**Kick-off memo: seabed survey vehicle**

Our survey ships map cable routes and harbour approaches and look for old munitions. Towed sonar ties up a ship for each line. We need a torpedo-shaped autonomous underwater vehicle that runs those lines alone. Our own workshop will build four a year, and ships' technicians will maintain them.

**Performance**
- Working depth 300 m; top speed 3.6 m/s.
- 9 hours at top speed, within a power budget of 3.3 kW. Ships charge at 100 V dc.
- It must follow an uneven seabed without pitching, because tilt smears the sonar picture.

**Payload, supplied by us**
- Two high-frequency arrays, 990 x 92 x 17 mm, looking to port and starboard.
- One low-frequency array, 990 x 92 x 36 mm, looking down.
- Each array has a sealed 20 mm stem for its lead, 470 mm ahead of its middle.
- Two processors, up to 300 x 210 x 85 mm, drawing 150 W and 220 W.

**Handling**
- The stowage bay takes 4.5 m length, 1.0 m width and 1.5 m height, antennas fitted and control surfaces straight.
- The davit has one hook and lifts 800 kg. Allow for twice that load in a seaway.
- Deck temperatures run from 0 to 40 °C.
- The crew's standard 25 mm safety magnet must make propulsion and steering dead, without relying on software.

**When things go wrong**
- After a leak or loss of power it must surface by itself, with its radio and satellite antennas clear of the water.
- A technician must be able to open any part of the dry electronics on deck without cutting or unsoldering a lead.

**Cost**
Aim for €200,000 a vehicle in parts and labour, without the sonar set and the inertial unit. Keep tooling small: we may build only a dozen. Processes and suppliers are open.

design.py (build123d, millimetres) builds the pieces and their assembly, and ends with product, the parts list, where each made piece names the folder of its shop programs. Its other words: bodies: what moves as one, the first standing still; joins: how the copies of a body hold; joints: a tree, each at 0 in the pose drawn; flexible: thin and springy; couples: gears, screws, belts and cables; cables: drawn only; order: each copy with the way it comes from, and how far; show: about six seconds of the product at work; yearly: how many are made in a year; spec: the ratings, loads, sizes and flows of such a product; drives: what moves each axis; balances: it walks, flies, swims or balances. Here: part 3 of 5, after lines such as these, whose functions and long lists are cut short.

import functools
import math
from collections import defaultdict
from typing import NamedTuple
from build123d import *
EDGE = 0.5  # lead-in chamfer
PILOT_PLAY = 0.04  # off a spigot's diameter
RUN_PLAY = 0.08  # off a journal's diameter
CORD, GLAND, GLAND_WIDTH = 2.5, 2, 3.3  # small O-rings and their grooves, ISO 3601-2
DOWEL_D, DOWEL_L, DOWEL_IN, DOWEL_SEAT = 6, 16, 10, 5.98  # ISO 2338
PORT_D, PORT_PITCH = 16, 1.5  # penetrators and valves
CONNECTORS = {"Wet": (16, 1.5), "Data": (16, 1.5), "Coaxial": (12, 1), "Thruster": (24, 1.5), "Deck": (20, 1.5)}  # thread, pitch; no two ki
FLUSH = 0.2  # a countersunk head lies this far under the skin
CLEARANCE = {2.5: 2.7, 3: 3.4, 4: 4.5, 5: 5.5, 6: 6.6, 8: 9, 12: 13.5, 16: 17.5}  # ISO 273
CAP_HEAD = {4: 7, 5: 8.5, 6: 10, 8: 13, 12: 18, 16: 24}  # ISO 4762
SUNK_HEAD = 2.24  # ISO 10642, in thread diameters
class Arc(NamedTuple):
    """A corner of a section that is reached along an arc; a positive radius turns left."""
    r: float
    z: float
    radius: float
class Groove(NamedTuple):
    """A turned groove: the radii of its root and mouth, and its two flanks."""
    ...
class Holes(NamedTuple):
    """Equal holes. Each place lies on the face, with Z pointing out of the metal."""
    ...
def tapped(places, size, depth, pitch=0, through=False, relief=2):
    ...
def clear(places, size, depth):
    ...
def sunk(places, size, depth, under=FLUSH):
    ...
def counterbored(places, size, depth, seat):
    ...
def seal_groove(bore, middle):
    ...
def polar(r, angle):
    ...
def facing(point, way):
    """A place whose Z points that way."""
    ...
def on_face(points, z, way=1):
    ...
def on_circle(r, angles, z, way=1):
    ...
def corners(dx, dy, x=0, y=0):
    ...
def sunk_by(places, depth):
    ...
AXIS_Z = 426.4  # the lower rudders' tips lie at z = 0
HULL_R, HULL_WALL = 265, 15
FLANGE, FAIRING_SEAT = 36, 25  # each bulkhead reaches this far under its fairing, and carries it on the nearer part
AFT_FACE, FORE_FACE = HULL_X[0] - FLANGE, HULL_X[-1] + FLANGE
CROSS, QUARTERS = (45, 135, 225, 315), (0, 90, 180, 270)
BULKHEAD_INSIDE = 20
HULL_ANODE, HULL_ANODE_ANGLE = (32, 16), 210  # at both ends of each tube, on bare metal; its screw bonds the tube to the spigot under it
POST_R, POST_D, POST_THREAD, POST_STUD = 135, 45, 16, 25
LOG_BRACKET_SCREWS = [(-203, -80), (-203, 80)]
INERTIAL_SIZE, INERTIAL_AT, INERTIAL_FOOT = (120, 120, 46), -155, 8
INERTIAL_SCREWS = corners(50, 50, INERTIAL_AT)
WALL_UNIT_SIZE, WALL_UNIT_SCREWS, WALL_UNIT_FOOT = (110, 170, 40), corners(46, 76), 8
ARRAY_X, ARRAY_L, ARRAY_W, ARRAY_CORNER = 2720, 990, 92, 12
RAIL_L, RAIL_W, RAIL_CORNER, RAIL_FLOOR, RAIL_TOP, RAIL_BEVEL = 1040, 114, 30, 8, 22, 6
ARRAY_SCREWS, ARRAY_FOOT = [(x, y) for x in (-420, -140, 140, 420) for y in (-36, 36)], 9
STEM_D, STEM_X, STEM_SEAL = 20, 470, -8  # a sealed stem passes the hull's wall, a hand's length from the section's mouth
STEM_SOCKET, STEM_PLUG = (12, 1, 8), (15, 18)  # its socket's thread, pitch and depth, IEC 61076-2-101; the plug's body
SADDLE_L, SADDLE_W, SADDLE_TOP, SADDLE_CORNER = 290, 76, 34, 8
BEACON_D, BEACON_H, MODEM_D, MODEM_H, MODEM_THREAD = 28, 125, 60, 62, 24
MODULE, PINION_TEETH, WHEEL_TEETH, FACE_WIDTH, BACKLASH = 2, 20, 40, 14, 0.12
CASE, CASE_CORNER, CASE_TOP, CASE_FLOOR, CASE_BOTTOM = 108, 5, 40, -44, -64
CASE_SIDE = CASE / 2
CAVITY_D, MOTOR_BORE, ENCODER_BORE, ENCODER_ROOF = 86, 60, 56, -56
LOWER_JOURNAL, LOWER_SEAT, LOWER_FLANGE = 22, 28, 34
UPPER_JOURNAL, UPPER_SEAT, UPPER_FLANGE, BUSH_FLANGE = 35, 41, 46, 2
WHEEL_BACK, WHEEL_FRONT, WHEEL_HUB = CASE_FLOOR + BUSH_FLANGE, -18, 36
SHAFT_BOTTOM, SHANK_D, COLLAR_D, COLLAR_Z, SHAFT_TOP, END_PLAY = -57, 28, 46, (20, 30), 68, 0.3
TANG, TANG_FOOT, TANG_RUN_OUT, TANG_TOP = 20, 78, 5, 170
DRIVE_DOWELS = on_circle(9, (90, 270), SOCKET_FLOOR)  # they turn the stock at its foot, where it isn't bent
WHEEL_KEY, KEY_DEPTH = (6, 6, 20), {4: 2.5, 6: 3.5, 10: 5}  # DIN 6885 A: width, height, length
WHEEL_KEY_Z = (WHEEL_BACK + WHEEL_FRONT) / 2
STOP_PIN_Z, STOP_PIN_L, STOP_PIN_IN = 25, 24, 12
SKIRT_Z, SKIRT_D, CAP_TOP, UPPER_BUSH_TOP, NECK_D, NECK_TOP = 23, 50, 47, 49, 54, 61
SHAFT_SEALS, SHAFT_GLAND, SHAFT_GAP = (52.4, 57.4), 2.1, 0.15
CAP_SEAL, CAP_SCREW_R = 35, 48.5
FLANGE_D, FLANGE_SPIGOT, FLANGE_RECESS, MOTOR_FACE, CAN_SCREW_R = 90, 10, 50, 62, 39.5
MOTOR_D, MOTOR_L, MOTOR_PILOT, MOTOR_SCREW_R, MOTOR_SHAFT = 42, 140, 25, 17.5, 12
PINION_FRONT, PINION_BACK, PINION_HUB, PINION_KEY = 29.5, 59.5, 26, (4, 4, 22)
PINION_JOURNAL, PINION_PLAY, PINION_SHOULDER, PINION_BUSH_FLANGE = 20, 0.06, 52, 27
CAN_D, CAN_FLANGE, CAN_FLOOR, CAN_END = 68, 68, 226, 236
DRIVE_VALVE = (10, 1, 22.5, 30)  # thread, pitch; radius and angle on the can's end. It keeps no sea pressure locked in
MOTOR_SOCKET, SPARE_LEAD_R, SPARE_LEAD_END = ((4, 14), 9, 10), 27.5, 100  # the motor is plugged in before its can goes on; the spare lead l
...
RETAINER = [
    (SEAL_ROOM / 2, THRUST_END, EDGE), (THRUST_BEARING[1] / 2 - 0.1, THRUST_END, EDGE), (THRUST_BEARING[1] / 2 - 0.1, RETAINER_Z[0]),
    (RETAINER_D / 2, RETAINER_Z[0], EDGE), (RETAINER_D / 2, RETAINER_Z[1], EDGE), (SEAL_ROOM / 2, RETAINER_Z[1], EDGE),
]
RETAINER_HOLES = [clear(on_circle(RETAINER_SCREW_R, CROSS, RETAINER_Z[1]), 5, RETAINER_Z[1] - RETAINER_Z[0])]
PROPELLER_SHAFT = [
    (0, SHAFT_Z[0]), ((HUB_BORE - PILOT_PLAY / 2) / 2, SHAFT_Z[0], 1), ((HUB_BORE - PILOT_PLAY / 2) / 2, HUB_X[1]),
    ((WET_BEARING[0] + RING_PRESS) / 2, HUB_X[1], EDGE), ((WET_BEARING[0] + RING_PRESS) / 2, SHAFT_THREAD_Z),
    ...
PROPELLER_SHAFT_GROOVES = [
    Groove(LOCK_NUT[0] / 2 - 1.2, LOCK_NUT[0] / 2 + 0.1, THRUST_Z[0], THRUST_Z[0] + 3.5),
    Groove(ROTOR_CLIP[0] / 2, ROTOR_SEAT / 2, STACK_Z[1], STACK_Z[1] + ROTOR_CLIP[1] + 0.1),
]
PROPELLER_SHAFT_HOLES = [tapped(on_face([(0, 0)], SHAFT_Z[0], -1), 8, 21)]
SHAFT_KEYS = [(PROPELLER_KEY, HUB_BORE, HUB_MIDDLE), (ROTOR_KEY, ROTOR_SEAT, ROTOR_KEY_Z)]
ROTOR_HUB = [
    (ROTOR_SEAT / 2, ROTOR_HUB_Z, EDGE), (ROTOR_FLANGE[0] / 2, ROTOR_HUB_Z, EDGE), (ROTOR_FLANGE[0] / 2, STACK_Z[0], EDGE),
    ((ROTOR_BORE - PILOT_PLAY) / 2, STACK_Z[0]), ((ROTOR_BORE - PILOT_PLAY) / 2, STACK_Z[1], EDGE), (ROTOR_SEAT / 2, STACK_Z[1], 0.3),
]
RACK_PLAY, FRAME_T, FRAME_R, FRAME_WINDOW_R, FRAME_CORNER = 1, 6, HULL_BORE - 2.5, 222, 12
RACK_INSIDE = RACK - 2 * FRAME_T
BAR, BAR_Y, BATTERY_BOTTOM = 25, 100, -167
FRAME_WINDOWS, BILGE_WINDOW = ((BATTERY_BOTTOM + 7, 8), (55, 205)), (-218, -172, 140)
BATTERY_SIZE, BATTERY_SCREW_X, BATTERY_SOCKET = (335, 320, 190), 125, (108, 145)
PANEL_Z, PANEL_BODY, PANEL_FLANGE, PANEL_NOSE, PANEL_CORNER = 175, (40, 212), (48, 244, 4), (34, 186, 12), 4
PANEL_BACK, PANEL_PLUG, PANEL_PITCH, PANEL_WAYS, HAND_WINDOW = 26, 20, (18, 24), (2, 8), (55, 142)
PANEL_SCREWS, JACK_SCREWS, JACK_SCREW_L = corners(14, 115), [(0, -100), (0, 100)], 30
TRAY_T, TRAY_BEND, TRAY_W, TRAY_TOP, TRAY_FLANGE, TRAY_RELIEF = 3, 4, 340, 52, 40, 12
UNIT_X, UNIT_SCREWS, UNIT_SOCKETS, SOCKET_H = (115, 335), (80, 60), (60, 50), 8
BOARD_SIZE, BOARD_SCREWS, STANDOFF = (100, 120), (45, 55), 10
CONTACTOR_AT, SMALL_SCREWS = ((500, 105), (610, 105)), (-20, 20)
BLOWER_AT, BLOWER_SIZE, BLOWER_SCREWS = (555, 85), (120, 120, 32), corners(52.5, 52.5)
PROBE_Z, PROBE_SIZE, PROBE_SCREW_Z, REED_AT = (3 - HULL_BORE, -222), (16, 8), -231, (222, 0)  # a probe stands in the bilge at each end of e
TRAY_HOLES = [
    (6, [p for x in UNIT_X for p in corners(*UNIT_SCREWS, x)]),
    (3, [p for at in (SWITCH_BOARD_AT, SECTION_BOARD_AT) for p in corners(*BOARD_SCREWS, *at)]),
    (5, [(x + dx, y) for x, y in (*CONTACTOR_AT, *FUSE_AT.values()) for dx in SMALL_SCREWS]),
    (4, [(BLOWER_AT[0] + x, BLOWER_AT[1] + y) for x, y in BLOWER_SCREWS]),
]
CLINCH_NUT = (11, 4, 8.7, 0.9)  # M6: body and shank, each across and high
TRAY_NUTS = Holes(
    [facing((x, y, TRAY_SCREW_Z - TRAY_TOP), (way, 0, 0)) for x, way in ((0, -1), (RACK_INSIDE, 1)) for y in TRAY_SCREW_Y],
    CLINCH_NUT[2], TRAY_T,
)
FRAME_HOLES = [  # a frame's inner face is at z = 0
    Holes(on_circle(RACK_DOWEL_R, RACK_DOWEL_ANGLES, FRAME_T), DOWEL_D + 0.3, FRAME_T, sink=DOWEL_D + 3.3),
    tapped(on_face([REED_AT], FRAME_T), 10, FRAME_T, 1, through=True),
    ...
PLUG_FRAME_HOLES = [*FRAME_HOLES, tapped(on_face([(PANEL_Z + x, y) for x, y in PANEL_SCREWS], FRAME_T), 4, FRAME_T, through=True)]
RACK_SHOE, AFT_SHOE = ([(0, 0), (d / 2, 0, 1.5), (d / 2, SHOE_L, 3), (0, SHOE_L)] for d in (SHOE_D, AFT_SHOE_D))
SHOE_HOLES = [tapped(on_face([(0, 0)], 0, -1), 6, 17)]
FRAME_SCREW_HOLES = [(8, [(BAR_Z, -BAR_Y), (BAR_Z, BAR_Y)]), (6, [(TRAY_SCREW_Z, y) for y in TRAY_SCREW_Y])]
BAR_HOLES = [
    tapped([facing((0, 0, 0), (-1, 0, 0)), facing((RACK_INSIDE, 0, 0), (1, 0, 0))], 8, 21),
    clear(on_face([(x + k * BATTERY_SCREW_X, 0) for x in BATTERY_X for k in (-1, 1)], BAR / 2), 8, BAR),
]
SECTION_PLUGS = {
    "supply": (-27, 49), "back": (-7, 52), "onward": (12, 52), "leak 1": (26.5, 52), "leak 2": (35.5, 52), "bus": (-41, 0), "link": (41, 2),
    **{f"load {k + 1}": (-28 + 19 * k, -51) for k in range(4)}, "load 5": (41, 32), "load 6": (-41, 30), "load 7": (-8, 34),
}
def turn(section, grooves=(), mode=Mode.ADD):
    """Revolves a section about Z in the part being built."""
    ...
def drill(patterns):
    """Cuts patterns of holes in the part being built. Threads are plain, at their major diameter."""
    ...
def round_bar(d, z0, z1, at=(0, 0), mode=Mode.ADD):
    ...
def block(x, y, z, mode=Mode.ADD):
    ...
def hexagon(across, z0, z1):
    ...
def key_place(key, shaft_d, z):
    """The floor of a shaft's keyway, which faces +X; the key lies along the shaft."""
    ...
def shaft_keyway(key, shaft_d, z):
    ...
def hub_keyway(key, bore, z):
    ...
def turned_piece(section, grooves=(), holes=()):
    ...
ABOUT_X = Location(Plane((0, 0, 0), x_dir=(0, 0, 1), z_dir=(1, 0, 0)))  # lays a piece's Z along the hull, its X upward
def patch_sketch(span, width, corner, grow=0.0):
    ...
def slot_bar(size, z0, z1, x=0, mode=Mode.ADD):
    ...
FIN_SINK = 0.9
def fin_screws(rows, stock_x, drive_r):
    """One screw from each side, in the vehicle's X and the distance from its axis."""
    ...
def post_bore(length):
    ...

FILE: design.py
def make_bearing_cap():
    with BuildPart() as cap:
        turn(BEARING_CAP, BEARING_CAP_GROOVES)
        drill(BEARING_CAP_HOLES)
        with BuildSketch(Plane.XY.offset(STOP_NOTCH_TOP)):  # the stop pin swings in this notch
            Polygon(*STOP_NOTCH, align=None)
        extrude(amount=STOP_NOTCH_TOP - SKIRT_Z + 1, dir=(0, 0, -1), mode=Mode.SUBTRACT)
    return cap.part


def make_motor_flange():
    return turned_piece(MOTOR_FLANGE, MOTOR_FLANGE_GROOVES, MOTOR_FLANGE_HOLES)


def make_motor_can():
    return turned_piece(MOTOR_CAN, holes=MOTOR_CAN_HOLES)


def make_encoder_cap():
    return turned_piece(ENCODER_CAP, ENCODER_CAP_GROOVES, ENCODER_CAP_HOLES)


def make_fin_stock():
    with BuildPart() as stock:
        turn(FIN_STOCK)
        with BuildSketch(Plane.YZ):
            with Locations(*[(side * (TANG_HALF + TANG / 2), TANG_FOOT) for side in (-1, 1)]):
                RectangleRounded(TANG, TANG_TOP, TANG_RUN_OUT, align=(Align.CENTER, Align.MIN))
        extrude(amount=UPPER_JOURNAL, both=True, mode=Mode.SUBTRACT)
        drill(FIN_STOCK_HOLES)
    return stock.part


def make_lead_guide():
    half, bend, foot = GUIDE_WAY / 2, 4, CASE_FLOOR - GUIDE_PEG
    with BuildPart() as guide:
        block((GUIDE_X, CASE_SIDE), (-GUIDE_W / 2, GUIDE_W / 2), (CASE_FLOOR, GUIDE_TOP))
        round_bar(CAVITY_D - 2 * GUIDE_PLAY, CASE_FLOOR, GUIDE_TOP, mode=Mode.INTERSECT)
        round_bar(FLOOR_HOLE - GUIDE_PLAY, foot, CASE_FLOOR, (FLOOR_LEAD_X, 0))
        with BuildSketch(Plane.XZ):
            aft, fore, low, high, rise = FLOOR_LEAD_X - half, FLOOR_LEAD_X + half, GUIDE_RUN - half, GUIDE_RUN + half, GUIDE_RISE - half
            Polygon(
                (aft, foot), (fore, foot), (fore, low - bend), (fore + bend, low), (CASE_SIDE, low), (CASE_SIDE, GUIDE_TOP), (rise, GUIDE_TOP),
                (rise, high + bend), (rise - bend, high), (aft + bend, high), (aft, high - bend), align=None,
            )
        extrude(amount=half, both=True, mode=Mode.SUBTRACT)
    return guide.part


def make_encoder_board():
    with BuildPart() as board:
        round_bar(ENCODER_BOARD_D, 0, BOARD_T)
        drill([clear(on_face(ENCODER_BOARD_SCREWS, BOARD_T), 2.5, BOARD_T)])
    return board.part


# ================================================================ frames


def tail_plate_sketch():
    with BuildSketch() as sketch:
        Circle(TAIL_PLATE_R)
        Rectangle(MAST_TAB, SPAR, align=(Align.MIN, Align.CENTER))
        tab = sketch.vertices().filter_by(lambda v: abs(abs(v.Y) - SPAR / 2) < 0.01)
        fillet(tab, 7)
    return sketch.sketch


def make_tail_plate():
    with BuildPart() as plate:
        extrude(tail_plate_sketch(), PLATE)
        pilot = THRUSTER_PILOT / 2
        turn([(0, 0), (pilot + EDGE, 0), (pilot, EDGE), (pilot, PLATE), (0, PLATE)], mode=Mode.SUBTRACT)
        drill(TAIL_PLATE_HOLES)
    return plate.part


def make_bow_plate():
    with BuildPart() as plate:
        round_bar(2 * BOW_PLATE_R, 0, PLATE)
        drill(BOW_PLATE_HOLES)
    return plate.part


def two_flats(across, span):
    for side in (-1, 1):
        block((side * across / 2, side * TOW_D), (-TOW_D, TOW_D), span, Mode.SUBTRACT)


def frame_post(length):
    with BuildPart() as post:
        turn(post_section(length))
        two_flats(POST_FLATS[0], post_flats(length))
        drill([end_threads(post_section(length))])
    return post.part


def make_tail_post():
    return frame_post(TAIL_POST)


def make_bow_post():
    return frame_post(BOW_POST)

def make_tow_rod():
    with BuildPart() as rod:
        turn(TOW_ROD_SECTION)
        two_flats(TOW_FLAT, TOW_FLAT_Z)
        drill(TOW_ROD_HOLES)
    return rod.part


def make_sonar_block():
    with BuildPart() as spacer:
        Box(*SONAR_BLOCK)
        drill(SONAR_BLOCK_HOLES)
    return spacer.part


def clamp_sketch():
    return patch_sketch(CLAMP_H, CLAMP_W, 2)


def make_magnet_clamp():
    with BuildPart() as clamp:
        extrude(clamp_sketch(), CLAMP_T)
        post_bore(CLAMP_T)
        block((0, CLAMP_H[1]), (-CLAMP_SLIT / 2, CLAMP_SLIT / 2), (0, CLAMP_T), Mode.SUBTRACT)
        drill(CLAMP_HOLES)
    return clamp.part


def make_deck_pin():
    return turned_piece(DECK_PIN, [DECK_PIN_RELIEF], DECK_PIN_HOLES)


def make_drop_weight():
    with BuildPart() as weight:
        turn(DROP_WEIGHT)
        for flat in (WEIGHT_SOLE, *WEIGHT_FACETS):
            split(bisect_by=Plane(flat))
    return weight.part


def make_trim_weight():
    return turned_piece(TRIM_WEIGHT)


def foam_sketch(kind):
    apex = kind.lane * math.sqrt(2)
    with BuildSketch() as sketch:
        Circle(kind.r)
        Polygon((apex, 0), (apex + HULL_R, -HULL_R), (apex + HULL_R, HULL_R), align=None, mode=Mode.INTERSECT)
        Rectangle(2 * FOAM_INSIDE, 2 * HULL_R, mode=Mode.SUBTRACT)
        fillet(sketch.vertices(), FOAM_CORNER)
    return sketch.sketch


def foam_holes(kind):
    return [Holes(on_face(kind.screws, kind.thickness), 10, kind.thickness, seat=FOAM_SEAT)]


def foam_block(kind):
    with BuildPart() as foam:
        extrude(foam_sketch(kind), kind.thickness)
        round_bar(kind.hole, 0, kind.thickness, (POST_R, 0), Mode.SUBTRACT)
        drill(foam_holes(kind))
    return foam.part


def make_buoyancy_block():
    return foam_block(WALL_BLOCK)


def make_tail_block():
    return foam_block(TAIL_BLOCK)


def make_bow_block():
    return foam_block(BOW_BLOCK)


LOG_SCREWS = [(LOG_X - AFT_FACE + x, y) for x, y in (polar(LOG_SCREW_R, a) for a in CROSS)]


def make_log_bracket():
    """An angle: its origin lies on the bulkhead's face, level with the top of the log."""
    with BuildPart() as bracket:
        with BuildSketch(Plane.XZ) as side:
            Polygon(
                (0, BRACKET_T), (-BRACKET_REACH, BRACKET_T), (-BRACKET_REACH, 0), (-BRACKET_T, 0),
                (-BRACKET_T, -BRACKET_DROP), (0, -BRACKET_DROP), align=None,
            )
            fillet(side.vertices().sort_by_distance((0, BRACKET_T, 0))[0], BRACKET_BEND + BRACKET_T)
            fillet(side.vertices().sort_by_distance((-BRACKET_T, 0, 0))[0], BRACKET_BEND)
        extrude(amount=BRACKET_W / 2, both=True)
        drill([
            clear(on_face(LOG_SCREWS, BRACKET_T), 6, BRACKET_T),
            clear([facing((0, y, z - LOG_TOP), (1, 0, 0)) for z, y in LOG_BRACKET_SCREWS], 8, BRACKET_T),
        ])
    return bracket.part


# ================================================================ thruster, duct and propeller


def make_stern_cone():
    pocket = Holes(sunk_by(OIL_PORT.places, -OIL_PORT_R), OIL_POCKET, OIL_PORT_R)
    return turned_piece(STERN_CONE, STERN_CONE_GROOVES, [*STERN_CONE_HOLES, pocket, OIL_PORT])


def make_seal_collar():
    return turned_piece(SEAL_COLLAR)


def make_motor_tube():
    return turned_piece(MOTOR_TUBE)


def make_front_cap():
    return turned_piece(FRONT_CAP, FRONT_CAP_GROOVES, FRONT_CAP_HOLES)


def make_bearing_retainer():
    return turned_piece(RETAINER, holes=RETAINER_HOLES)


def make_propeller_shaft():
    with BuildPart() as shaft:
        turn(PROPELLER_SHAFT, PROPELLER_SHAFT_GROOVES)
        drill(PROPELLER_SHAFT_HOLES)
        for seat in SHAFT_KEYS:
            shaft_keyway(*seat)
    return shaft.part


def make_rotor_hub():
    with BuildPart() as hub:
        turn(ROTOR_HUB)
        hub_keyway(ROTOR_KEY, ROTOR_SEAT, (ROTOR_HUB_Z, STACK_Z[1]))
    return hub.part


def make_duct():
    return turned_piece(DUCT_SECTION, holes=DUCT_HOLES)


def carrier_sketch():
    with BuildSketch() as sketch:
        Circle(CARRIER_HUB_R)
        for angle in CROSS[:2]:
            Rectangle(2 * DUCT_R, CARRIER_ARM, rotation=angle)
        fillet(sketch.vertices().filter_by(lambda v: math.hypot(v.X, v.Y) < CARRIER_HUB_R + 1), CARRIER_FILLET)
        Circle(ARM_R, mode=Mode.INTERSECT)
    return sketch.sketch


def make_duct_carrier():
    with BuildPart() as carrier:
        extrude(Pos(0, 0, CARRIER_X[0]) * carrier_sketch(), CARRIER_X[1] - CARRIER_X[0])
        seat, lip = WET_BEARING[1] / 2, WET_BEARING[1] / 2 - 3.5
        turn([
            (0, CARRIER_X[0]), (lip, CARRIER_X[0]), (lip, WET_SEAT[0]), (seat, WET_SEAT[0]),
            (seat, CARRIER_X[1] - EDGE), (seat + EDGE, CARRIER_X[1]), (0, CARRIER_X[1]),
        ], mode=Mode.SUBTRACT)
        drill(CARRIER_HOLES)
    return carrier.part


def make_exit_vanes():
    with BuildPart() as vanes:
        for angle in CROSS[:2]:
            with BuildSketch(Plane((0, 0, VANE_MIDDLE), x_dir=(0, 0, 1), z_dir=(*polar(1, angle), 0))):
                Ellipse((VANE_X[1] - VANE_X[0]) / 2 - EDGE, VANE_T / 2)
            extrude(amount=DUCT_R, both=True)
        round_bar(2 * ARM_R, 0, HUB_X[0], mode=Mode.INTERSECT)
        turn([(0, VANE_X[0]), (12, VANE_X[0]), Arc(VANE_HUB_R, VANE_X[1], 26), (0, VANE_X[1])])
        round_bar(VANE_HOLLOW[0], VANE_X[1] - VANE_HOLLOW[1], VANE_X[1], mode=Mode.SUBTRACT)
        drill(VANE_HOLES)
    return vanes.part


def blade_plane(r):
    """Across a blade: X runs round the hub, Y along the shaft."""
    return Plane((r, 0, HUB_MIDDLE), x_dir=(0, 1, 0), z_dir=(1, 0, 0))


def blade_slope(r):
    return BLADE_PITCH / (2 * math.pi * r)


def propeller_blank(stock=0.0):
    """Hub and blades, with stock on the hub's faces."""
    with BuildPart() as blade:
        for r, half, thickness in BLADE_ROWS:
            rise, edge = half * blade_slope(r), BLADE_EDGE / 2
            with BuildSketch(blade_plane(r)):
                with BuildLine():
                    Polyline((-half, -rise + edge), (-half, -rise - edge), (half, rise - edge), (half, rise + edge))
                    ThreePointArc((half, rise + edge), (0, thickness - edge), (-half, -rise + edge))
                make_face()
        loft()
        round_bar(2 * (DUCT_BORE - TIP_GAP), 0, DUCT_X[1], mode=Mode.INTERSECT)
    with BuildPart() as blank:
        round_bar(2 * HUB_R, HUB_X[0] - stock, HUB_X[1] + stock)
        with PolarLocations(0, BLADES, BLADE_START):
            add(blade.part)
        on_hub = [edge for edge in blank.edges().filter_by(GeomType.BSPLINE) if math.hypot((edge @ 0.5).X, (edge @ 0.5).Y) < HUB_R + EDGE]
        fillet(on_hub, BLADE_ROOT)
    return blank.part


def make_propeller():
    with BuildPart() as propeller:
        add(propeller_blank())
        bore = HUB_BORE / 2
        turn([(0, HUB_X[0]), (bore, HUB_X[0]), (bore, HUB_X[1] - EDGE), (bore + EDGE, HUB_X[1]), (0, HUB_X[1])], mode=Mode.SUBTRACT)
        hub_keyway(PROPELLER_KEY, HUB_BORE, HUB_X)
        inner, outer, aft, seat = HUB_RECESS
        turn([(inner, aft), (outer, aft), (outer, seat), (inner, seat)], mode=Mode.SUBTRACT)
        drill(HUB_HOLES)
    return propeller.part


def make_propeller_washer():
    return turned_piece(PROPELLER_WASHER)


# ================================================================ racks


def frame_window(low, high):
    with BuildSketch() as window:
        with Locations(((low + high) / 2, 0)):
            Rectangle(high - low, 2 * HULL_R)
        Circle(FRAME_WINDOW_R, mode=Mode.INTERSECT)
        fillet(window.vertices().filter_by(lambda v: abs(v.Y) > 1), FRAME_CORNER)
    return window.sketch


def bilge_window():
    """A hand reaches the keel array's plug through it."""
    low, high, width = BILGE_WINDOW
    with BuildSketch() as window:
        with Locations(((low + high) / 2, 0)):
            RectangleRounded(high - low, width, FRAME_CORNER)
    return window.sketch


def panel_window():
    with BuildSketch() as window:
        with Locations((PANEL_Z, 0)):
            RectangleRounded(PANEL_BODY[0] + 1, PANEL_BODY[1] + 1, PANEL_CORNER)
    return window.sketch


def frame_sketch(panel=False):
    """X is up."""
    upper = [frame_window(*HAND_WINDOW), panel_window()] if panel else [frame_window(*FRAME_WINDOWS[1])]
    windows = [frame_window(*FRAME_WINDOWS[0]), *upper, bilge_window()]
    with BuildSketch() as sketch:
        Circle(FRAME_R)
        add(windows, mode=Mode.SUBTRACT)
        for size, points in FRAME_SCREW_HOLES:
            with Locations(*points):
                Circle(CLEARANCE[size] / 2, mode=Mode.SUBTRACT)
    return sketch.sketch


def make_rack_frame():
    with BuildPart() as frame:
        extrude(frame_sketch(), FRAME_T)
        drill(FRAME_HOLES)
    return frame.part


def make_plug_frame():
    with BuildPart() as frame:
        extrude(frame_sketch(panel=True), FRAME_T)
        drill(PLUG_FRAME_HOLES)
    return frame.part


def make_aft_shoe():
    return turned_piece(AFT_SHOE, holes=SHOE_HOLES)


def make_rack_shoe():
    return turned_piece(RACK_SHOE, holes=SHOE_HOLES)


def make_battery_rail():
    with BuildPart() as rail:
        block((0, RACK_INSIDE), (-BAR / 2, BAR / 2), (-BAR / 2, BAR / 2))
        drill(BAR_HOLES)
    return rail.part


def tray_channel(width):
    """The tray's section between two flanges, about its middle; the deck's top is at 0."""
    with BuildSketch() as sketch:
        with Locations((0, -TRAY_FLANGE)):
            RectangleRounded(width, 2 * TRAY_FLANGE, TRAY_BEND + TRAY_T)
            RectangleRounded(width - 2 * TRAY_T, 2 * (TRAY_FLANGE - TRAY_T), TRAY_BEND, mode=Mode.SUBTRACT)
        Rectangle(2 * width, TRAY_FLANGE, align=(Align.CENTER, Align.MAX), mode=Mode.INTERSECT)
    return sketch.sketch


def make_tray():
    with BuildPart() as tray:
        extrude(Plane.XZ * Pos(RACK_INSIDE / 2, 0) * tray_channel(RACK_INSIDE), TRAY_W / 2 - TRAY_RELIEF, both=True)
        extrude(Plane.YZ.offset(RACK_INSIDE / 2) * tray_channel(TRAY_W), RACK_INSIDE / 2 - TRAY_RELIEF, both=True)
        drill([clear(on_face(points, 0), size, TRAY_T) for size, points in TRAY_HOLES])
        drill([TRAY_NUTS])
    return tray.part


BOARD_HOLE = 3.2
INLET_PEGS = [(SECTION_PLUGS["supply"][0] + x, SECTION_PLUGS["supply"][1] - 3) for x in (-6.17, 6.17)]  # Molex Mega-Fit, 2 ways


def tray_board(pegs=()):
    with BuildPart() as board:
        Box(*BOARD_SIZE, BOARD_T, align=(Align.CENTER, Align.CENTER, Align.MIN))
        drill([Holes(on_face(corners(*BOARD_SCREWS), BOARD_T), BOARD_HOLE, BOARD_T)])
        for at in pegs:
            round_bar(3, 0, BOARD_T, at, Mode.SUBTRACT)
    return board.part


def make_section_board():
    return tray_board(INLET_PEGS)


def make_switch_board():
    return tray_board()


# ================================================================ bought parts


class Eye(NamedTuple):
    """An eye bolt; the tow eye is to DIN 580."""

    d: float
    shank: float
    collar: float
    outer: float
    inner: float
    height: float


LIFTING_EYE, TOW_EYE = Eye(20, 30, 42, 72, 40, 81), Eye(16, 27, 35, 63, 35, 62)
SWIVEL_BASE, SWIVEL_TOP = 8, 14
NUT = {3: (5.5, 2.4, 2.4), 4: (7, 3.2, 5), 8: (13, 6.8, 9.2)}  # ISO 4032 and 10511: across flats, hexagon, overall
WASHER = (8.4, 24, 2)  # ISO 7093, M8
SOCKET_STUD, WALL_STUD, VALVE_STUD, SOCKET_BODY, PLUG_Z = FLANGE + BULKHEAD_INSIDE + 2, 14, 16, (8, 28), (10, 52)
EDGING_WALL, EDGING_LIP, SLEEVE_GRIP, SLEEVE_BORE = 1.5, 3, 0.2, 2.1
SEAT_RING_Z = 3.5
PENETRATOR_Z, GLAND_Z = (-10, 25), (-14, 32)
ANODE_D, ANODE_H, ANODE_FOOT = 60, 22, 10
SENSOR_Z = (-12, 16)
SMALL_UNIT_H, TERMINAL_Y = {"contactor": 60, "fuse": 32}, 14
UNIT_SIZES = {
    "Mission computer": (200, 160, 75), "Data switch": (190, 150, 50), "Battery master": (190, 150, 45),
    "High-band processor": (210, 300, 85), "Low-band processor": (210, 280, 85),
}
RELEASE_LEAD, LOG_LEAD_Z = (22, -28), -35
CONVERTER_SOCKETS, INVERTER_SOCKETS = (30, 55), {"supply": 0, "bus": -28, "motor": 0}
UNIT_FINS = (6, 25, range(12, 80, 10))  # gap, depth, heights


def key_socket(size, top):
    with BuildSketch(Plane.XY.offset(top)) as sketch:
        RegularPolygon(size * 0.36, 6, major_radius=False)
    extrude(sketch.sketch, -size * 0.5, mode=Mode.SUBTRACT)


@functools.cache
def make_screw(standard, size, length):
    r, tip = size / 2, size / 10
    head = {
        "ISO4762": lambda: [(r, 0), (CAP_HEAD[size] / 2, 0), (CAP_HEAD[size] / 2, size, tip), (0, size)],
        "ISO10642": lambda: [(r, r - SUNK_HEAD * r), (SUNK_HEAD * r, 0), (0, 0)],
        "ISO7045": lambda: [(r, 0), (0.94 * size, 0), (0.94 * size, 0.8 * size, 0.35 * size), (0, 0.8 * size)],
    }[standard]()
    with BuildPart() as screw:
        turn([(0, -length), (r, -length, tip), *head])
        key_socket(size * 0.6 if standard == "ISO7045" else size, head[-1][1])
    return screw.part


def make_stud():
    return turned_piece([(0, -2 * POST_STUD), (POST_THREAD / 2, -2 * POST_STUD, 1), (POST_THREAD / 2, 0, 1), (0, 0)])


def make_rod(name):
    return turned_piece([(0, -RODS[name]), (4, -RODS[name], 0.8), (4, 0, 0.8), (0, 0)])


def make_nut(size):
    across, flats, height = NUT[size]
    with BuildPart() as nut:
        hexagon(across, 0, flats)
        round_bar(across * 0.94, 0, height)
        round_bar(size, 0, height, mode=Mode.SUBTRACT)
    return nut.part


def make_clinch_nut():
    body, height, shank, depth = CLINCH_NUT
    return turned_piece([(3, -depth), (shank / 2, -depth), (shank / 2, 0), (body / 2, 0), (body / 2, height), (3, height)])


def make_insert(size, length):
    return turned_piece([(size / 2, -length), ((size + 1) / 2, -length), ((size + 1) / 2, 0), (size / 2, 0)])


def make_ring(bore, outside, width, edge=0.3):
    return turned_piece([(bore / 2, 0, edge), (outside / 2, 0, edge), (outside / 2, width, edge), (bore / 2, width, edge)])


def make_pin(d, length, edge=EDGE):
    return turned_piece([(0, 0), (d / 2, 0, edge), (d / 2, length, edge), (0, length)])


def make_o_ring(bore, cord=CORD):
    with BuildPart() as ring:
        Torus((bore + cord) / 2, cord / 2)
    return ring.part


def make_edging(opening, thickness):
    """Rubber of U section round an opening in a plate that lies on z = 0."""
    lips, bore = (Pos(0, 0, -EDGING_WALL) * offset(opening, amount) for amount in (EDGING_LIP, -EDGING_WALL))
    rim, plate = lips - bore, offset(opening, 2 * EDGING_LIP) - opening
    with BuildPart() as edging:
        extrude(rim, thickness + 2 * EDGING_WALL, UP)
        extrude(plate, thickness, UP, mode=Mode.SUBTRACT)
    return edging.part


def make_sleeve(hole, length):
    return make_ring(SLEEVE_BORE, hole + SLEEVE_GRIP, length, 0.2)


def make_bearing_ring(bearing, outer):
    bore, outside, width = bearing
    parting = bore + 0.32 * (outside - bore)
    return make_ring(parting + 0.6, outside, width, 0.6) if outer else make_ring(bore, parting, width, 0.6)


def make_key(key):
    with BuildPart() as bar:
        with BuildSketch():
            SlotOverall(key[2], key[0])
        extrude(amount=key[1])
    return bar.part


def make_circlip(groove, outside, thickness):
    with BuildPart() as clip:
        round_bar(outside, 0, thickness)
        round_bar(groove, 0, thickness, mode=Mode.SUBTRACT)
        block((-outside, 0), (-groove / 12, groove / 12), (0, thickness), Mode.SUBTRACT)
    return clip.part


def make_eye_bolt(eye):
    wire = (eye.outer - eye.inner) / 2
    with BuildPart() as bolt:
        turn([
            (0, -eye.shank), (eye.d / 2, -eye.shank, 1), (eye.d / 2, 0), (eye.collar / 2, 0),
            (eye.collar / 2, 0.4 * wire), (0.3 * wire, 0.85 * wire), (0, 0.85 * wire),
        ])
        with Locations(Location((0, 0, eye.height - eye.outer / 2), (90, 0, 0))):
            Torus((eye.outer - wire) / 2, wire / 2 - 0.01)
    return bolt.part


def make_lifting_swivel():
    r, base = LIFTING_EYE.d / 2, LIFTING_EYE.collar / 2
    return turned_piece([
        (0, -LIFTING_EYE.shank), (r, -LIFTING_EYE.shank, 1), (r, 0), (base, 0), (base, SWIVEL_BASE, 1), (r, SWIVEL_BASE), (r, SWIVEL_TOP), (0, SWIVEL_TOP),
    ])


def make_lifting_eye():
    """It turns on its swivel's balls, also under load, into the line's lead."""
    eye = LIFTING_EYE
    wire = (eye.outer - eye.inner) / 2
    with BuildPart() as ring:
        turn([(0, SWIVEL_BASE), (eye.collar / 2 - 1, SWIVEL_BASE), (eye.collar / 2 - 1, SWIVEL_TOP + 4, 3), (0, SWIVEL_TOP + 4)])
        with Locations(Location((0, 0, eye.height - eye.outer / 2), (90, 0, 0))):
            Torus((eye.outer - wire) / 2, wire / 2)
        round_bar(eye.d + RUN_PLAY, 0, SWIVEL_TOP, mode=Mode.SUBTRACT)
    return ring.part


def bevel_gear(teeth, mate, bore, key, front, back, hub, phase):
    """A straight bevel gear about +Z, its apex at the origin; the flanks are those of its virtual spur gear."""
    cone = math.atan2(teeth, mate)
    distance = MODULE * math.hypot(teeth, mate) / 2
    toe = 1 - FACE_WIDTH / distance
    virtual, pressure = MODULE * teeth / 2 / math.cos(cone), math.radians(20)

    def on_back_cone(height):
        return distance * math.sin(cone) + height * math.cos(cone), distance * math.cos(cone) - height * math.sin(cone)

    def flank(height, side):
        r = virtual + height
        angle = math.acos(min(virtual * math.cos(pressure) / r, 1))
        half = (math.pi * MODULE / 2 - BACKLASH) / 2 / virtual + math.tan(pressure) - pressure - math.tan(angle) + angle
        radial, axial = on_back_cone(r * math.cos(half) - virtual)
        return Vector(radial, side * r * math.sin(half), axial)

    heel = [flank(MODULE * h, -1) for h in (-1.6, -0.7, 0.1, 1)]
    heel += [Vector(p.X, -p.Y, p.Z) for p in heel[::-1]]
    tooth = Solid.make_loft([Wire.make_polygon([p * k for p in heel]) for k in (0.995, toe + 0.005)], ruled=True)
    root, rim = on_back_cone(-1.25 * MODULE), on_back_cone(-3 * MODULE)
    with BuildPart() as gear:
        turn([
            (bore / 2, front, EDGE), (root[0] * toe - (front - root[1] * toe) / math.tan(cone), front), (root[0] * toe, root[1] * toe),
            root, rim, (hub / 2, rim[1]), (hub / 2, back, EDGE), (bore / 2, back, EDGE),
        ])
        with PolarLocations(0, teeth, phase * 360 / teeth):
            add(tooth)
        hub_keyway(key, bore, (front, back))
    return gear.part


def make_bevel_wheel():
    return bevel_gear(WHEEL_TEETH, PINION_TEETH, LOWER_JOURNAL, WHEEL_KEY, -WHEEL_FRONT, -WHEEL_BACK, WHEEL_HUB, 0.5)


def make_bevel_pinion():
    journal = (PINION_JOURNAL - PINION_PLAY) / 2
    with BuildPart() as pinion:
        add(bevel_gear(PINION_TEETH, WHEEL_TEETH, MOTOR_SHAFT, PINION_KEY, PINION_FRONT, PINION_BACK, PINION_HUB, 0))
        turn([
            (journal, PINION_SHOULDER), (PINION_HUB, PINION_SHOULDER), (PINION_HUB, PINION_BACK), (journal - EDGE, PINION_BACK),
            (journal, PINION_BACK - EDGE),
        ], mode=Mode.SUBTRACT)
    return pinion.part


GEAR_MOTOR_HOLES = [tapped(on_circle(MOTOR_SCREW_R, CROSS, MOTOR_FACE, -1), 4, 10)]
PINION_CLIP = (11.5, 1)  # DIN 471, 12: groove, thickness


def make_gear_motor():
    pilot, rear = (MOTOR_PILOT - PILOT_PLAY) / 2, MOTOR_FACE + MOTOR_L
    (inner, mouth), width, height = MOTOR_SOCKET
    with BuildPart() as motor:
        turn([
            (7.55, MOTOR_FACE - 2), (pilot, MOTOR_FACE - 2, 0.3), (pilot, MOTOR_FACE), (MOTOR_D / 2, MOTOR_FACE, EDGE),
            (MOTOR_D / 2, rear, 1), (0, rear), (0, MOTOR_FACE + 15), (7.55, MOTOR_FACE + 15),
        ], [Groove(MOTOR_D / 2 - 0.5, MOTOR_D / 2, MOTOR_FACE + z, MOTOR_FACE + z + 1) for z in (68, 120)])
        block((-mouth, -inner), (-width / 2, width / 2), (rear, rear + height))
        drill(GEAR_MOTOR_HOLES)
    return motor.part


def make_gear_motor_shaft():
    r = (MOTOR_SHAFT - PILOT_PLAY / 2) / 2
    with BuildPart() as shaft:
        turn(
            [(0, PINION_FRONT - 3), (r, PINION_FRONT - 3, EDGE), (r, PINION_BACK), (7.5, PINION_BACK), (7.5, MOTOR_FACE + 15), (0, MOTOR_FACE + 15)],
            [Groove(PINION_CLIP[0] / 2, r + 1, PINION_FRONT - PINION_CLIP[1] - 0.1, PINION_FRONT)],
        )
        with BuildSketch(key_place(PINION_KEY, MOTOR_SHAFT, (PINION_FRONT + PINION_BACK) / 2)):
            SlotOverall(PINION_KEY[2], PINION_KEY[0])
        extrude(amount=PINION_KEY[1])
    return shaft.part


def make_stator():
    outside, (inner, outer) = (STATOR_D - PILOT_PLAY) / 2, (WINDING[0] / 2, WINDING[1] / 2)
    aft, fore = STACK_Z
    return turned_piece([
        (STATOR_BORE / 2, aft), (inner, aft), (inner, aft - END_TURNS, 4), (outer, aft - END_TURNS, 4), (outer, aft), (outside, aft),
        (outside, fore), (outer, fore), (outer, fore + END_TURNS, 4), (inner, fore + END_TURNS, 4), (inner, fore), (STATOR_BORE / 2, fore),
    ])


def make_seal_seat():
    bore, outside, length = WET_BEARING[0] / 2 + 1, (SEAL_D - RUN_PLAY) / 2, SEAL_Z[1] - SEAL_Z[0]
    return turned_piece([(bore, 0), (outside, 0, EDGE), (outside, length, EDGE), (bore, length)], [seal_groove(SEAL_D, SEAT_RING_Z)])


def make_seal_head():
    """Its rubber bellows is stretched over the shaft."""
    bore = WET_BEARING[0] / 2 - 0.25
    length = SEAL_Z[2] - SEAL_Z[1]
    return turned_piece([(bore + 1, 0), (16, 0), (16, 3), (19.5, 3), (19.5, length, 1), (bore, length), (bore, 8), (bore + 1, 8)])


def make_shaft_nut():
    bore, outside, width = LOCK_NUT
    with BuildPart() as nut:
        turn([(bore / 2, 0), (outside / 2, 0, EDGE), (outside / 2, width - 2), (SHAFT_COLLAR / 2, width), (bore / 2, width)])
        with PolarLocations(outside / 2, 4):
            Box(4, 5, 3 * width, mode=Mode.SUBTRACT)
    return nut.part

def port_fitting(stud, across, body, thread=PORT_D):
    """A hexagon on a threaded stud; body lists (diameter, top)."""
    with BuildPart() as fitting:
        round_bar(thread, -stud, 0)
        hexagon(across, 0, SOCKET_BODY[0])
        for d, top in body:
            round_bar(d, 1, top)
    return fitting.part


def make_wet_socket(kind, stud=SOCKET_STUD):
    d = CONNECTORS[kind][0]
    return port_fitting(stud, d + 8, [(d, SOCKET_BODY[1])], d)


def make_deck_socket():
    """Its dry end takes a stem plug."""
    with BuildPart() as socket:
        add(make_wet_socket("Deck", WALL_STUD))
        round_bar(STEM_SOCKET[0], -WALL_STUD, STEM_SOCKET[2] - WALL_STUD, mode=Mode.SUBTRACT)
    return socket.part


JOINT_SOCKET_HOLES = [tapped(on_face(JACK_SCREWS, PANEL_FLANGE[2]), 4, 13), clear(on_face(PANEL_SCREWS, PANEL_FLANGE[2]), 4, PANEL_FLANGE[2])]


def panel_bar(size, z0, z1, mode=Mode.ADD):
    with BuildSketch(Plane.XY.offset(z0)) as sketch:
        RectangleRounded(*size[:2], PANEL_CORNER)
    extrude(sketch.sketch, z1 - z0, mode=mode)


def make_joint_socket():
    """Its flange lies on z = 0."""
    face = PANEL_FLANGE[2]
    with BuildPart() as socket:
        panel_bar(PANEL_BODY, -PANEL_BACK, 0)
        panel_bar(PANEL_FLANGE, 0, face)
        panel_bar([v + 0.4 for v in PANEL_NOSE], face - PANEL_NOSE[2] - EDGE, face, Mode.SUBTRACT)
        drill(JOINT_SOCKET_HOLES)
    return socket.part


def make_joint_plug():
    with BuildPart() as plug:
        panel_bar(PANEL_NOSE, -PANEL_NOSE[2], 0)
        chamfer(plug.faces().sort_by(Axis.Z)[0].edges(), 1)
        panel_bar(PANEL_BODY, 0, PANEL_PLUG)
        drill([clear(on_face(JACK_SCREWS, PANEL_PLUG), 4, PANEL_PLUG)])
    return plug.part


def make_jack_screw():
    return turned_piece([(0, -JACK_SCREW_L), (2, -JACK_SCREW_L, 0.4), (2, 0), (6, 0), (6, 14, 1), (0, 14)])


def make_wet_plug(kind):
    r = CONNECTORS[kind][0] / 2
    return turned_piece([
        (r, PLUG_Z[0]), (r + 4, PLUG_Z[0], 1), (r + 4, 34, 1), (r + 1, 34), (r - 1.5, PLUG_Z[1]), (0, PLUG_Z[1]),
        (0, SOCKET_BODY[1]), (r, SOCKET_BODY[1]),
    ])


def make_stem_plug():
    (thread, _, depth), (d, length) = STEM_SOCKET, STEM_PLUG
    return turned_piece([(0, 1 - depth), (thread / 2, 1 - depth, EDGE), (thread / 2, 0), (d / 2, 0), (d / 2, length, 2), (0, length)])


def make_antenna_plug():
    (thread, _, length), (d, top, bottom) = ANTENNA_SOCKET, ANTENNA_PLUG
    return turned_piece([(0, -bottom), (d / 2, -bottom, 3), (d / 2, -top, EDGE), (thread / 2, -top), (thread / 2, -length), (0, -length)])


def make_thruster_gland():
    return port_fitting(-GLAND_Z[0], GLAND_THREAD + 8, [(GLAND_THREAD, 20), (GLAND_THREAD + 4, GLAND_Z[1])], GLAND_THREAD)


def make_penetrator():
    return port_fitting(-PENETRATOR_Z[0], 24, [(18, 16), (14, PENETRATOR_Z[1])])


def make_compensator():
    return port_fitting(14, 24, [(20, 14)]) + Pos(0, 0, 14) * make_pin(44, 160, 3)


def make_capped_port(stud):
    return port_fitting(stud, 24, [(18, 20)])


def make_relief_valve():
    return port_fitting(VALVE_STUD, 24, [(22, 30)])


def make_drive_valve():
    return port_fitting(CAN_END - CAN_FLOOR, 14, [(12, 16)], DRIVE_VALVE[0])


def make_depth_sensor():
    return port_fitting(SOCKET_STUD, 27, [(25, 60)])


def make_anode():
    return turned_piece(
        [(0, 0), (ANODE_D / 2, 0), (ANODE_D / 2, ANODE_H, 6), (0, ANODE_H)],
        holes=[Holes(on_face([(0, 0)], ANODE_H), CLEARANCE[8], ANODE_H, seat=(18, ANODE_H - ANODE_FOOT))],
    )


def make_hull_anode():
    d, height = HULL_ANODE
    return turned_piece([(0, 0), (d / 2, 0), (d / 2, height, 4), (0, height)], holes=[sunk(on_face([(0, 0)], height), 8, height)])


HUB_ANODE_HOLES = [sunk(on_circle(HUB_ANODE_SCREW_R, (90, 270), HUB_ANODE[2]), 4, HUB_ANODE[2])]


def make_hub_anode():
    bore, outside, height = HUB_ANODE
    return turned_piece([(bore / 2, 0), (outside / 2, 0), (outside / 2, height, 1), (bore / 2, height, 1)], holes=HUB_ANODE_HOLES)


def stem(top):
    """A transducer's stem through the hull's wall; z = 0 is the hull's outside."""
    r = (STEM_D - 2 * PILOT_PLAY) / 2
    socket, floor = STEM_SOCKET[0] / 2, STEM_SOCKET[2] - HULL_WALL
    section = [(0, floor), (socket, floor), (socket, -HULL_WALL), (r, -HULL_WALL, 1), (r, top), (0, top)]
    return turned_piece(section, [seal_groove(STEM_D, STEM_SEAL)])


def make_array(height):
    with BuildPart() as array:
        with BuildSketch(Plane.XY.offset(RAIL_FLOOR)):
            RectangleRounded(ARRAY_L, ARRAY_W, ARRAY_CORNER)
        extrude(amount=height)
        fillet(array.faces().sort_by(Axis.Z)[-1].edges(), 2.5)
        add(Pos(STEM_X, 0, 0) * stem(RAIL_FLOOR + 1))
        drill([counterbored(on_face(ARRAY_SCREWS, RAIL_FLOOR + height), 5, height, height - ARRAY_FOOT)])
    return array.part


def make_modem():
    top = SADDLE_TOP + MODEM_H
    with BuildPart() as modem:
        turn([
            (0, 12), (MODEM_THREAD / 2, 12, 1), (MODEM_THREAD / 2, SADDLE_TOP), (MODEM_D / 2, SADDLE_TOP), (MODEM_D / 2, top - 20),
            Arc(MODEM_D / 2 - 20, top, 20), (0, top),
        ])
        add(stem(13))
    return modem.part


def make_beacon():
    r, foot = BEACON_D / 2 - 2, BEACON_D / 2
    return turned_piece([(0, -15), (6, -15, 1), (6, 0), (foot, 0), (foot, 10), (r, 16), (r, BEACON_H - 8), Arc(r - 8, BEACON_H, 8), (0, BEACON_H)])


def make_rod_antenna():
    r = ROD_D / 2
    with BuildPart() as rod:
        slot_bar(ROD_FOOT, 0, ROD_FOOT[2])
        turn([(0, 0), (r, 0), (r, ROD_H - 8), Arc(r - 8, ROD_H, 8), (0, ROD_H)])
        round_bar(ANTENNA_SOCKET[0], -ANTENNA_SOCKET[2], 0)
        drill([sunk(on_face([(x, 0) for x in ROD_SCREWS], ROD_FOOT[2]), 4, ROD_FOOT[2])])
    return rod.part


def make_radome():
    with BuildPart() as radome:
        slot_bar(RADOME_SIZE, 0, RADOME_SIZE[2])
        fillet(radome.faces().sort_by(Axis.Z)[-1].edges(), 11)
        round_bar(ANTENNA_SOCKET[0], -ANTENNA_SOCKET[2], 0)
        drill([sunk(on_face([(x, 0) for x in RADOME_SCREWS], RADOME_SIZE[2]), 4, RADOME_SIZE[2])])
    return radome.part


LOG_HOLES = [tapped(on_circle(LOG_SCREW_R, CROSS, 0), 6, 14)]
RELEASE_HOLES = [
    tapped(on_face([(0, y) for y in CLAMP_SCREW_Y], 0), 6, 13),
    tapped(on_face([(0, 0)], -RELEASE_H, -1), PIN_THREAD[0], PIN_THREAD[1] + 3),
]
OBSTACLE_HOLES = [tapped(on_face(SONAR_SCREWS, 0, -1), 6, 13)]
BATTERY_HOLES = [tapped(on_face(corners(BATTERY_SCREW_X, BAR_Y), 0, -1), 8, 18)]
UNIT_HOLES = [tapped(on_face(corners(*UNIT_SCREWS), 0, -1), 6, 12)]
SMALL_UNIT_HOLES = [tapped(on_face([(x, 0) for x in SMALL_SCREWS], 0, -1), 5, 12)]


def make_doppler_log():
    with BuildPart() as log:
        turn([(0, -LOG_H), (LOG_D / 2, -LOG_H, 8), (LOG_D / 2, 0, 1), (0, 0)])
        for angle in CROSS:
            round_bar(42, -LOG_H - 1.5, -LOG_H + 1, polar(32, angle))
        drill(LOG_HOLES)
    return log.part


def make_release_magnet():
    return turned_piece([(0, -RELEASE_H), (RELEASE_D / 2, -RELEASE_H, 1), (RELEASE_D / 2, 0, 1), (0, 0)], holes=RELEASE_HOLES)


def cased_unit(size, holes, sockets=(), corner=6):
    """A boxed unit on z = 0, with round sockets on its lid."""
    with BuildPart() as unit:
        with BuildSketch():
            RectangleRounded(*size[:2], corner)
        extrude(amount=size[2])
        for at in sockets:
            round_bar(20, size[2], size[2] + SOCKET_H, at)
        drill(holes)
    return unit.part


def make_obstacle_sonar():
    return cased_unit(OBSTACLE_SIZE, OBSTACLE_HOLES, corner=20)


def make_tray_unit(name):
    x, y = UNIT_SOCKETS
    return cased_unit(UNIT_SIZES[name], UNIT_HOLES, [(i * x, j * y) for i in (-1, 0, 1) for j in (-1, 0, 1)])


def make_processor(name):
    """The blower's air runs between the fins along its sides."""
    (length, width, _), (gap, depth, heights) = UNIT_SIZES[name], UNIT_FINS
    with BuildPart() as processor:
        add(make_tray_unit(name))
        with Locations(*[(0, side * width / 2, z) for side in (-1, 1) for z in heights]):
            Box(2 * length, 2 * depth, gap, mode=Mode.SUBTRACT)
    return processor.part


def wall_unit(sockets=()):
    height = WALL_UNIT_SIZE[2]
    return cased_unit(WALL_UNIT_SIZE, [counterbored(on_face(WALL_UNIT_SCREWS, height), 6, height, height - WALL_UNIT_FOOT)], sockets)


def make_converter():
    x, y = CONVERTER_SOCKETS
    return wall_unit([(i * x, j * y) for i in (-1, 0, 1) for j in (-1, 0, 1)])


def inverter_socket(name):
    """Supply and bus look up, the motor's socket toward the hull's axis."""
    (width, length, height), along = WALL_UNIT_SIZE, INVERTER_SOCKETS[name]
    if name == "motor":
        return facing((width / 2, along, height / 2), (1, 0, 0))
    return facing((along, -length / 2, height / 2), (0, -1, 0))


def make_inverter():
    with BuildPart() as inverter:
        add(wall_unit())
        with Locations(*[inverter_socket(name) for name in INVERTER_SOCKETS]):
            Cylinder(9, SOCKET_H, align=(Align.CENTER, Align.CENTER, Align.MIN))
    return inverter.part


def make_contactor():
    return cased_unit((64, 64, SMALL_UNIT_H["contactor"]), SMALL_UNIT_HOLES, [(0, -TERMINAL_Y), (0, TERMINAL_Y)], 20)


def make_fuse():
    return cased_unit((64, 54, SMALL_UNIT_H["fuse"]), SMALL_UNIT_HOLES, [(0, -TERMINAL_Y), (0, TERMINAL_Y)])


def make_blower():
    """Draws air in at the top and blows it aft."""
    length, _, height = BLOWER_SIZE
    with BuildPart() as blower:
        add(cased_unit(BLOWER_SIZE, [clear(on_face(BLOWER_SCREWS, height), 4, height)]))
        turn([(20, 3), (52, 3), (52, height - 3), (38, height - 3), (38, height), (20, height)], mode=Mode.SUBTRACT)
        block((-length, -25), (-15, 44), (3, height - 3), Mode.SUBTRACT)
    return blower.part


def make_battery():
    with BuildPart() as battery:
        Box(*BATTERY_SIZE, align=(Align.CENTER, Align.CENTER, Align.MIN))
        fillet(battery.edges().filter_by(Axis.X), 10)
        for side, r in ((1, 14), (-1, 8)):  # power to port, data and enable to starboard
            with Locations(*[(k * BATTERY_SOCKET[0], side * BATTERY_SIZE[1] / 2, BATTERY_SOCKET[1]) for k in (-1, 1)]):
                Cylinder(r, 2 * SOCKET_H, rotation=(90, 0, 0))
        drill(BATTERY_HOLES)
    return battery.part


def make_inertial_unit():
    length, width, height = INERTIAL_SIZE
    with BuildPart() as unit:
        with BuildSketch():
            RectangleRounded(length, width, 8)
        extrude(amount=INERTIAL_FOOT)
        round_bar(length - 6, INERTIAL_FOOT, height)
        drill([clear(on_face([(x - INERTIAL_AT, y) for x, y in INERTIAL_SCREWS], INERTIAL_FOOT), 6, INERTIAL_FOOT)])
    return unit.part


def make_leak_sensor():
    """Its electrodes are its lower end."""
    width, height = PROBE_SIZE
    with BuildPart() as probe:
        block([z - PROBE_SCREW_Z for z in PROBE_Z], (-width / 2, width / 2), (0, height))
        fillet(probe.edges().filter_by(Axis.Z), 3)
        drill([clear(on_face([(0, 0)], height), 4, height)])
    return probe.part


def make_reed_switch():
    with BuildPart() as sensor:
        round_bar(10, SENSOR_Z[0], 0)
        hexagon(14, 0, 5)
        round_bar(12, 5, SENSOR_Z[1])
    return sensor.part


def make_standoff():
    with BuildPart() as standoff:
        hexagon(5.5, 0, STANDOFF)
        round_bar(3, -6, 0)
        round_bar(3, STANDOFF - 7, STANDOFF, mode=Mode.SUBTRACT)
    return standoff.part


# ================================================================ where each copy goes, and in which order

PLACES, BODIES, JOINS = defaultdict(list), defaultdict(list), []
FORWARD, AFT, UP, DOWN = (1, 0, 0), (-1, 0, 0), (0, 0, 1), (0, 0, -1)
OVER = Rot(180, 0, 0)


def level(x, y=0, z=0):
    return Pos(x, y, AXIS_Z + z)


def station(x):
    return level(x) * ABOUT_X


def radial(x, angle, r):
    return level(x) * Rot(angle, 0, 0) * Pos(0, 0, r)


def way_of(place, local=UP):
    return tuple(round(v, 6) + 0.0 for v in (place * Pos(local)).position - place.position)


def copy(name, place, body=None, join=None):
    """Registers one copy of a piece, and gives its name. join: (the other copy, how)."""
    PLACES[name].append(place)
    label = f"{name}-{len(PLACES[name])}"
    if body:
        BODIES[body].append(label)
    if join:
        JOINS.append([label, *join])
    return label


def last(name):
    return f"{name}-{len(PLACES[name])}"


def put(labels, way=None, travel=0):
    step = {"put": [labels] if isinstance(labels, str) else labels}
    return step | {"from": list(way), "travel": travel} if way else step


def fit(name, places, travel, frame=Location(), body=None, join=None):
    """Steps that bring copies in along their own Z."""
    ways = defaultdict(list)
    for place in places:
        ways[way_of(frame * place)].append(copy(name, frame * place, body, join))
    return [put(labels, way, travel) for way, labels in ways.items()]


def screws(name, places, frame=Location(), body=None, under=0.0):
    """Screws that join metal go in with medium thread lock. Those through plastics, which it would craze, and those
    in the hull's wall have a nylon patch instead, and are bedded in PTFE jointing paste that keeps the sea out of the thread."""
    return fit(name, sunk_by(places, under), int(name.rpartition("x")[2]) + 12, frame, body)


def o_ring(name, place):
    """Also a grommet or an edging: rubber that is worked into its place."""
    return put(copy(name, place)) | {"in_place": "opened"}


def group(name, steps, way=None, travel=0):
    return [{"group": name, "steps": steps}, put("@" + name, way, travel)]


def fin_drive(name, frame):
    """The steps that build one sealed fin drive. Its bevel teeth, its three bushes with their thrust faces and its shaft seals
    go in with 20 g of PTFE-filled PAO grease, NLGI 2, which acetal and nitrile bear."""
    out, inward, ahead, astern = (way_of(frame, w) for w in (UP, DOWN, FORWARD, AFT))
    motor, motor_body = frame * MOTOR_AXIS, f"{name} motor"
    case, shaft, cap = copy("Gear case", frame), copy("Fin shaft", frame, name), copy("Bearing cap", frame)
    flange = copy("Motor flange", motor)
    shaft_steps = [
        put(shaft),
        put(copy("Wheel key", frame * Location(key_place(WHEEL_KEY, LOWER_JOURNAL, WHEEL_KEY_Z)), name), ahead, 15),
        put(copy("Bevel wheel", frame * OVER, name), inward, 50),
        *fit("Stop pin", sunk_by(FIN_SHAFT_HOLES[1].places, STOP_PIN_IN), 20, frame, name, (shaft, "press")),
        *fit("Dowel", sunk_by(DRIVE_DOWELS, DOWEL_IN), 50, frame, name, (shaft, "press")),
        put(copy("Encoder magnet", frame * Pos(0, 0, SHAFT_BOTTOM), name, (shaft, "glue")), inward, 10),
    ]
    motor_steps = [
        put(flange),
        put(copy("Pinion bush", motor, join=(flange, "press")), astern, 20),
        put(copy("Flange sleeve", motor * Pos(LEAD_R, 0, CASE_SIDE), join=(flange, "press")), astern, 20),
        *[o_ring("O-ring 56", motor * Pos(0, 0, z)) for z in MOTOR_FLANGE_SEALS],
        put([copy("Gear motor", motor), copy("Gear motor shaft", motor, motor_body)], ahead, 55),
        *screws("Cap screw M4x16", on_circle(MOTOR_SCREW_R, CROSS, CASE_SIDE, -1), motor),
        put(copy("Bevel pinion", motor, motor_body), astern, 40),
        put(copy("Pinion circlip", motor * Pos(0, 0, PINION_FRONT - PINION_CLIP[1]), motor_body), astern, 8),
    ]
    cap_steps = [
        put(cap),
        *[o_ring("Shaft seal", frame * Pos(0, 0, z)) for z in SHAFT_SEALS],
        put(copy("Upper bush", frame, join=(cap, "press")), inward, 30),
        o_ring("O-ring 82", frame * Pos(0, 0, CAP_SEAL)),
    ]
    encoder_steps = [
        put(copy("Encoder cap", frame)),
        o_ring("O-ring 52", frame * Pos(0, 0, ENCODER_SEAL)),
        put(copy("Encoder board", frame * Pos(0, 0, ENCODER_SEAT)), out, 15),
        *screws("Pan screw M2.5x6", on_face(ENCODER_BOARD_SCREWS, ENCODER_SEAT + BOARD_T), frame),
    ]
    can_steps = [
        put(copy("Motor can", motor)),
        *fit("Penetrator", MOTOR_CAN_HOLES[1].places, 20, motor),
        *fit("Drive valve", MOTOR_CAN_HOLES[2].places, 20, motor),
    ]
    return [  # the encoder's lead is laid while the case is empty, and drawn taut through the flange before the cap goes on
        put(case),
        put(copy("Lower bush", frame, join=(case, "press")), out, 105),
        put(copy("Lead guide", frame, join=(case, "glue")), out, 100),
        *fit("Dowel", sunk_by(MOUNT_DOWELS, DOWEL_IN), 20, frame, join=(case, "press")),
        *group(f"{name} encoder set", encoder_steps, inward, 20),
        *screws("Sunk screw M4x16", ENCODER_CAP_HOLES[0].places, frame, under=FLUSH),
        *group(f"{name} shaft set", shaft_steps, out, 105),
        *group(f"{name} motor set", motor_steps, ahead, 40),
        *group(f"{name} cap set", cap_steps, out, 50),
        *screws("Cap screw M5x16", BEARING_CAP_HOLES[0].places, frame),
        *group(f"{name} can set", can_steps, ahead, 160),
        *screws("Cap screw M5x25", on_circle(CAN_SCREW_R, CROSS, CAN_FLANGE), motor),
    ]


def drives_on_plate(drives):
    steps = []
    for name, frame in drives.items():
        steps += group(f"{name} drive", fin_drive(name, frame), FORWARD, 40)
        steps += screws("Cap screw M8x30", MOUNT_SCREWS, frame, under=-PLATE)
    return steps


def fins_on_stocks(drives, piece, nest, rows, stock_x, drive_r):
    steps = []
    for name, frame in drives.items():
        steps += [
            put(copy("Fin stock", frame, name), way_of(frame), 90),
            *screws("Cap screw M8x150", on_face([(0, 0)], TANG_TOP), frame, name),
            put(copy(piece, frame * nest.inverse(), name), way_of(frame), 130),
            *screws("Painted screw M5x20", fin_screws(rows, stock_x, drive_r), frame * Pos(-stock_x, 0, -drive_r), name, FIN_SINK),
        ]
    return steps


def bearing(name, z, body="propeller"):
    return [copy(f"{name} inner", station(z), body, ("Propeller shaft-1", "press")), copy(f"{name} outer", station(z))]
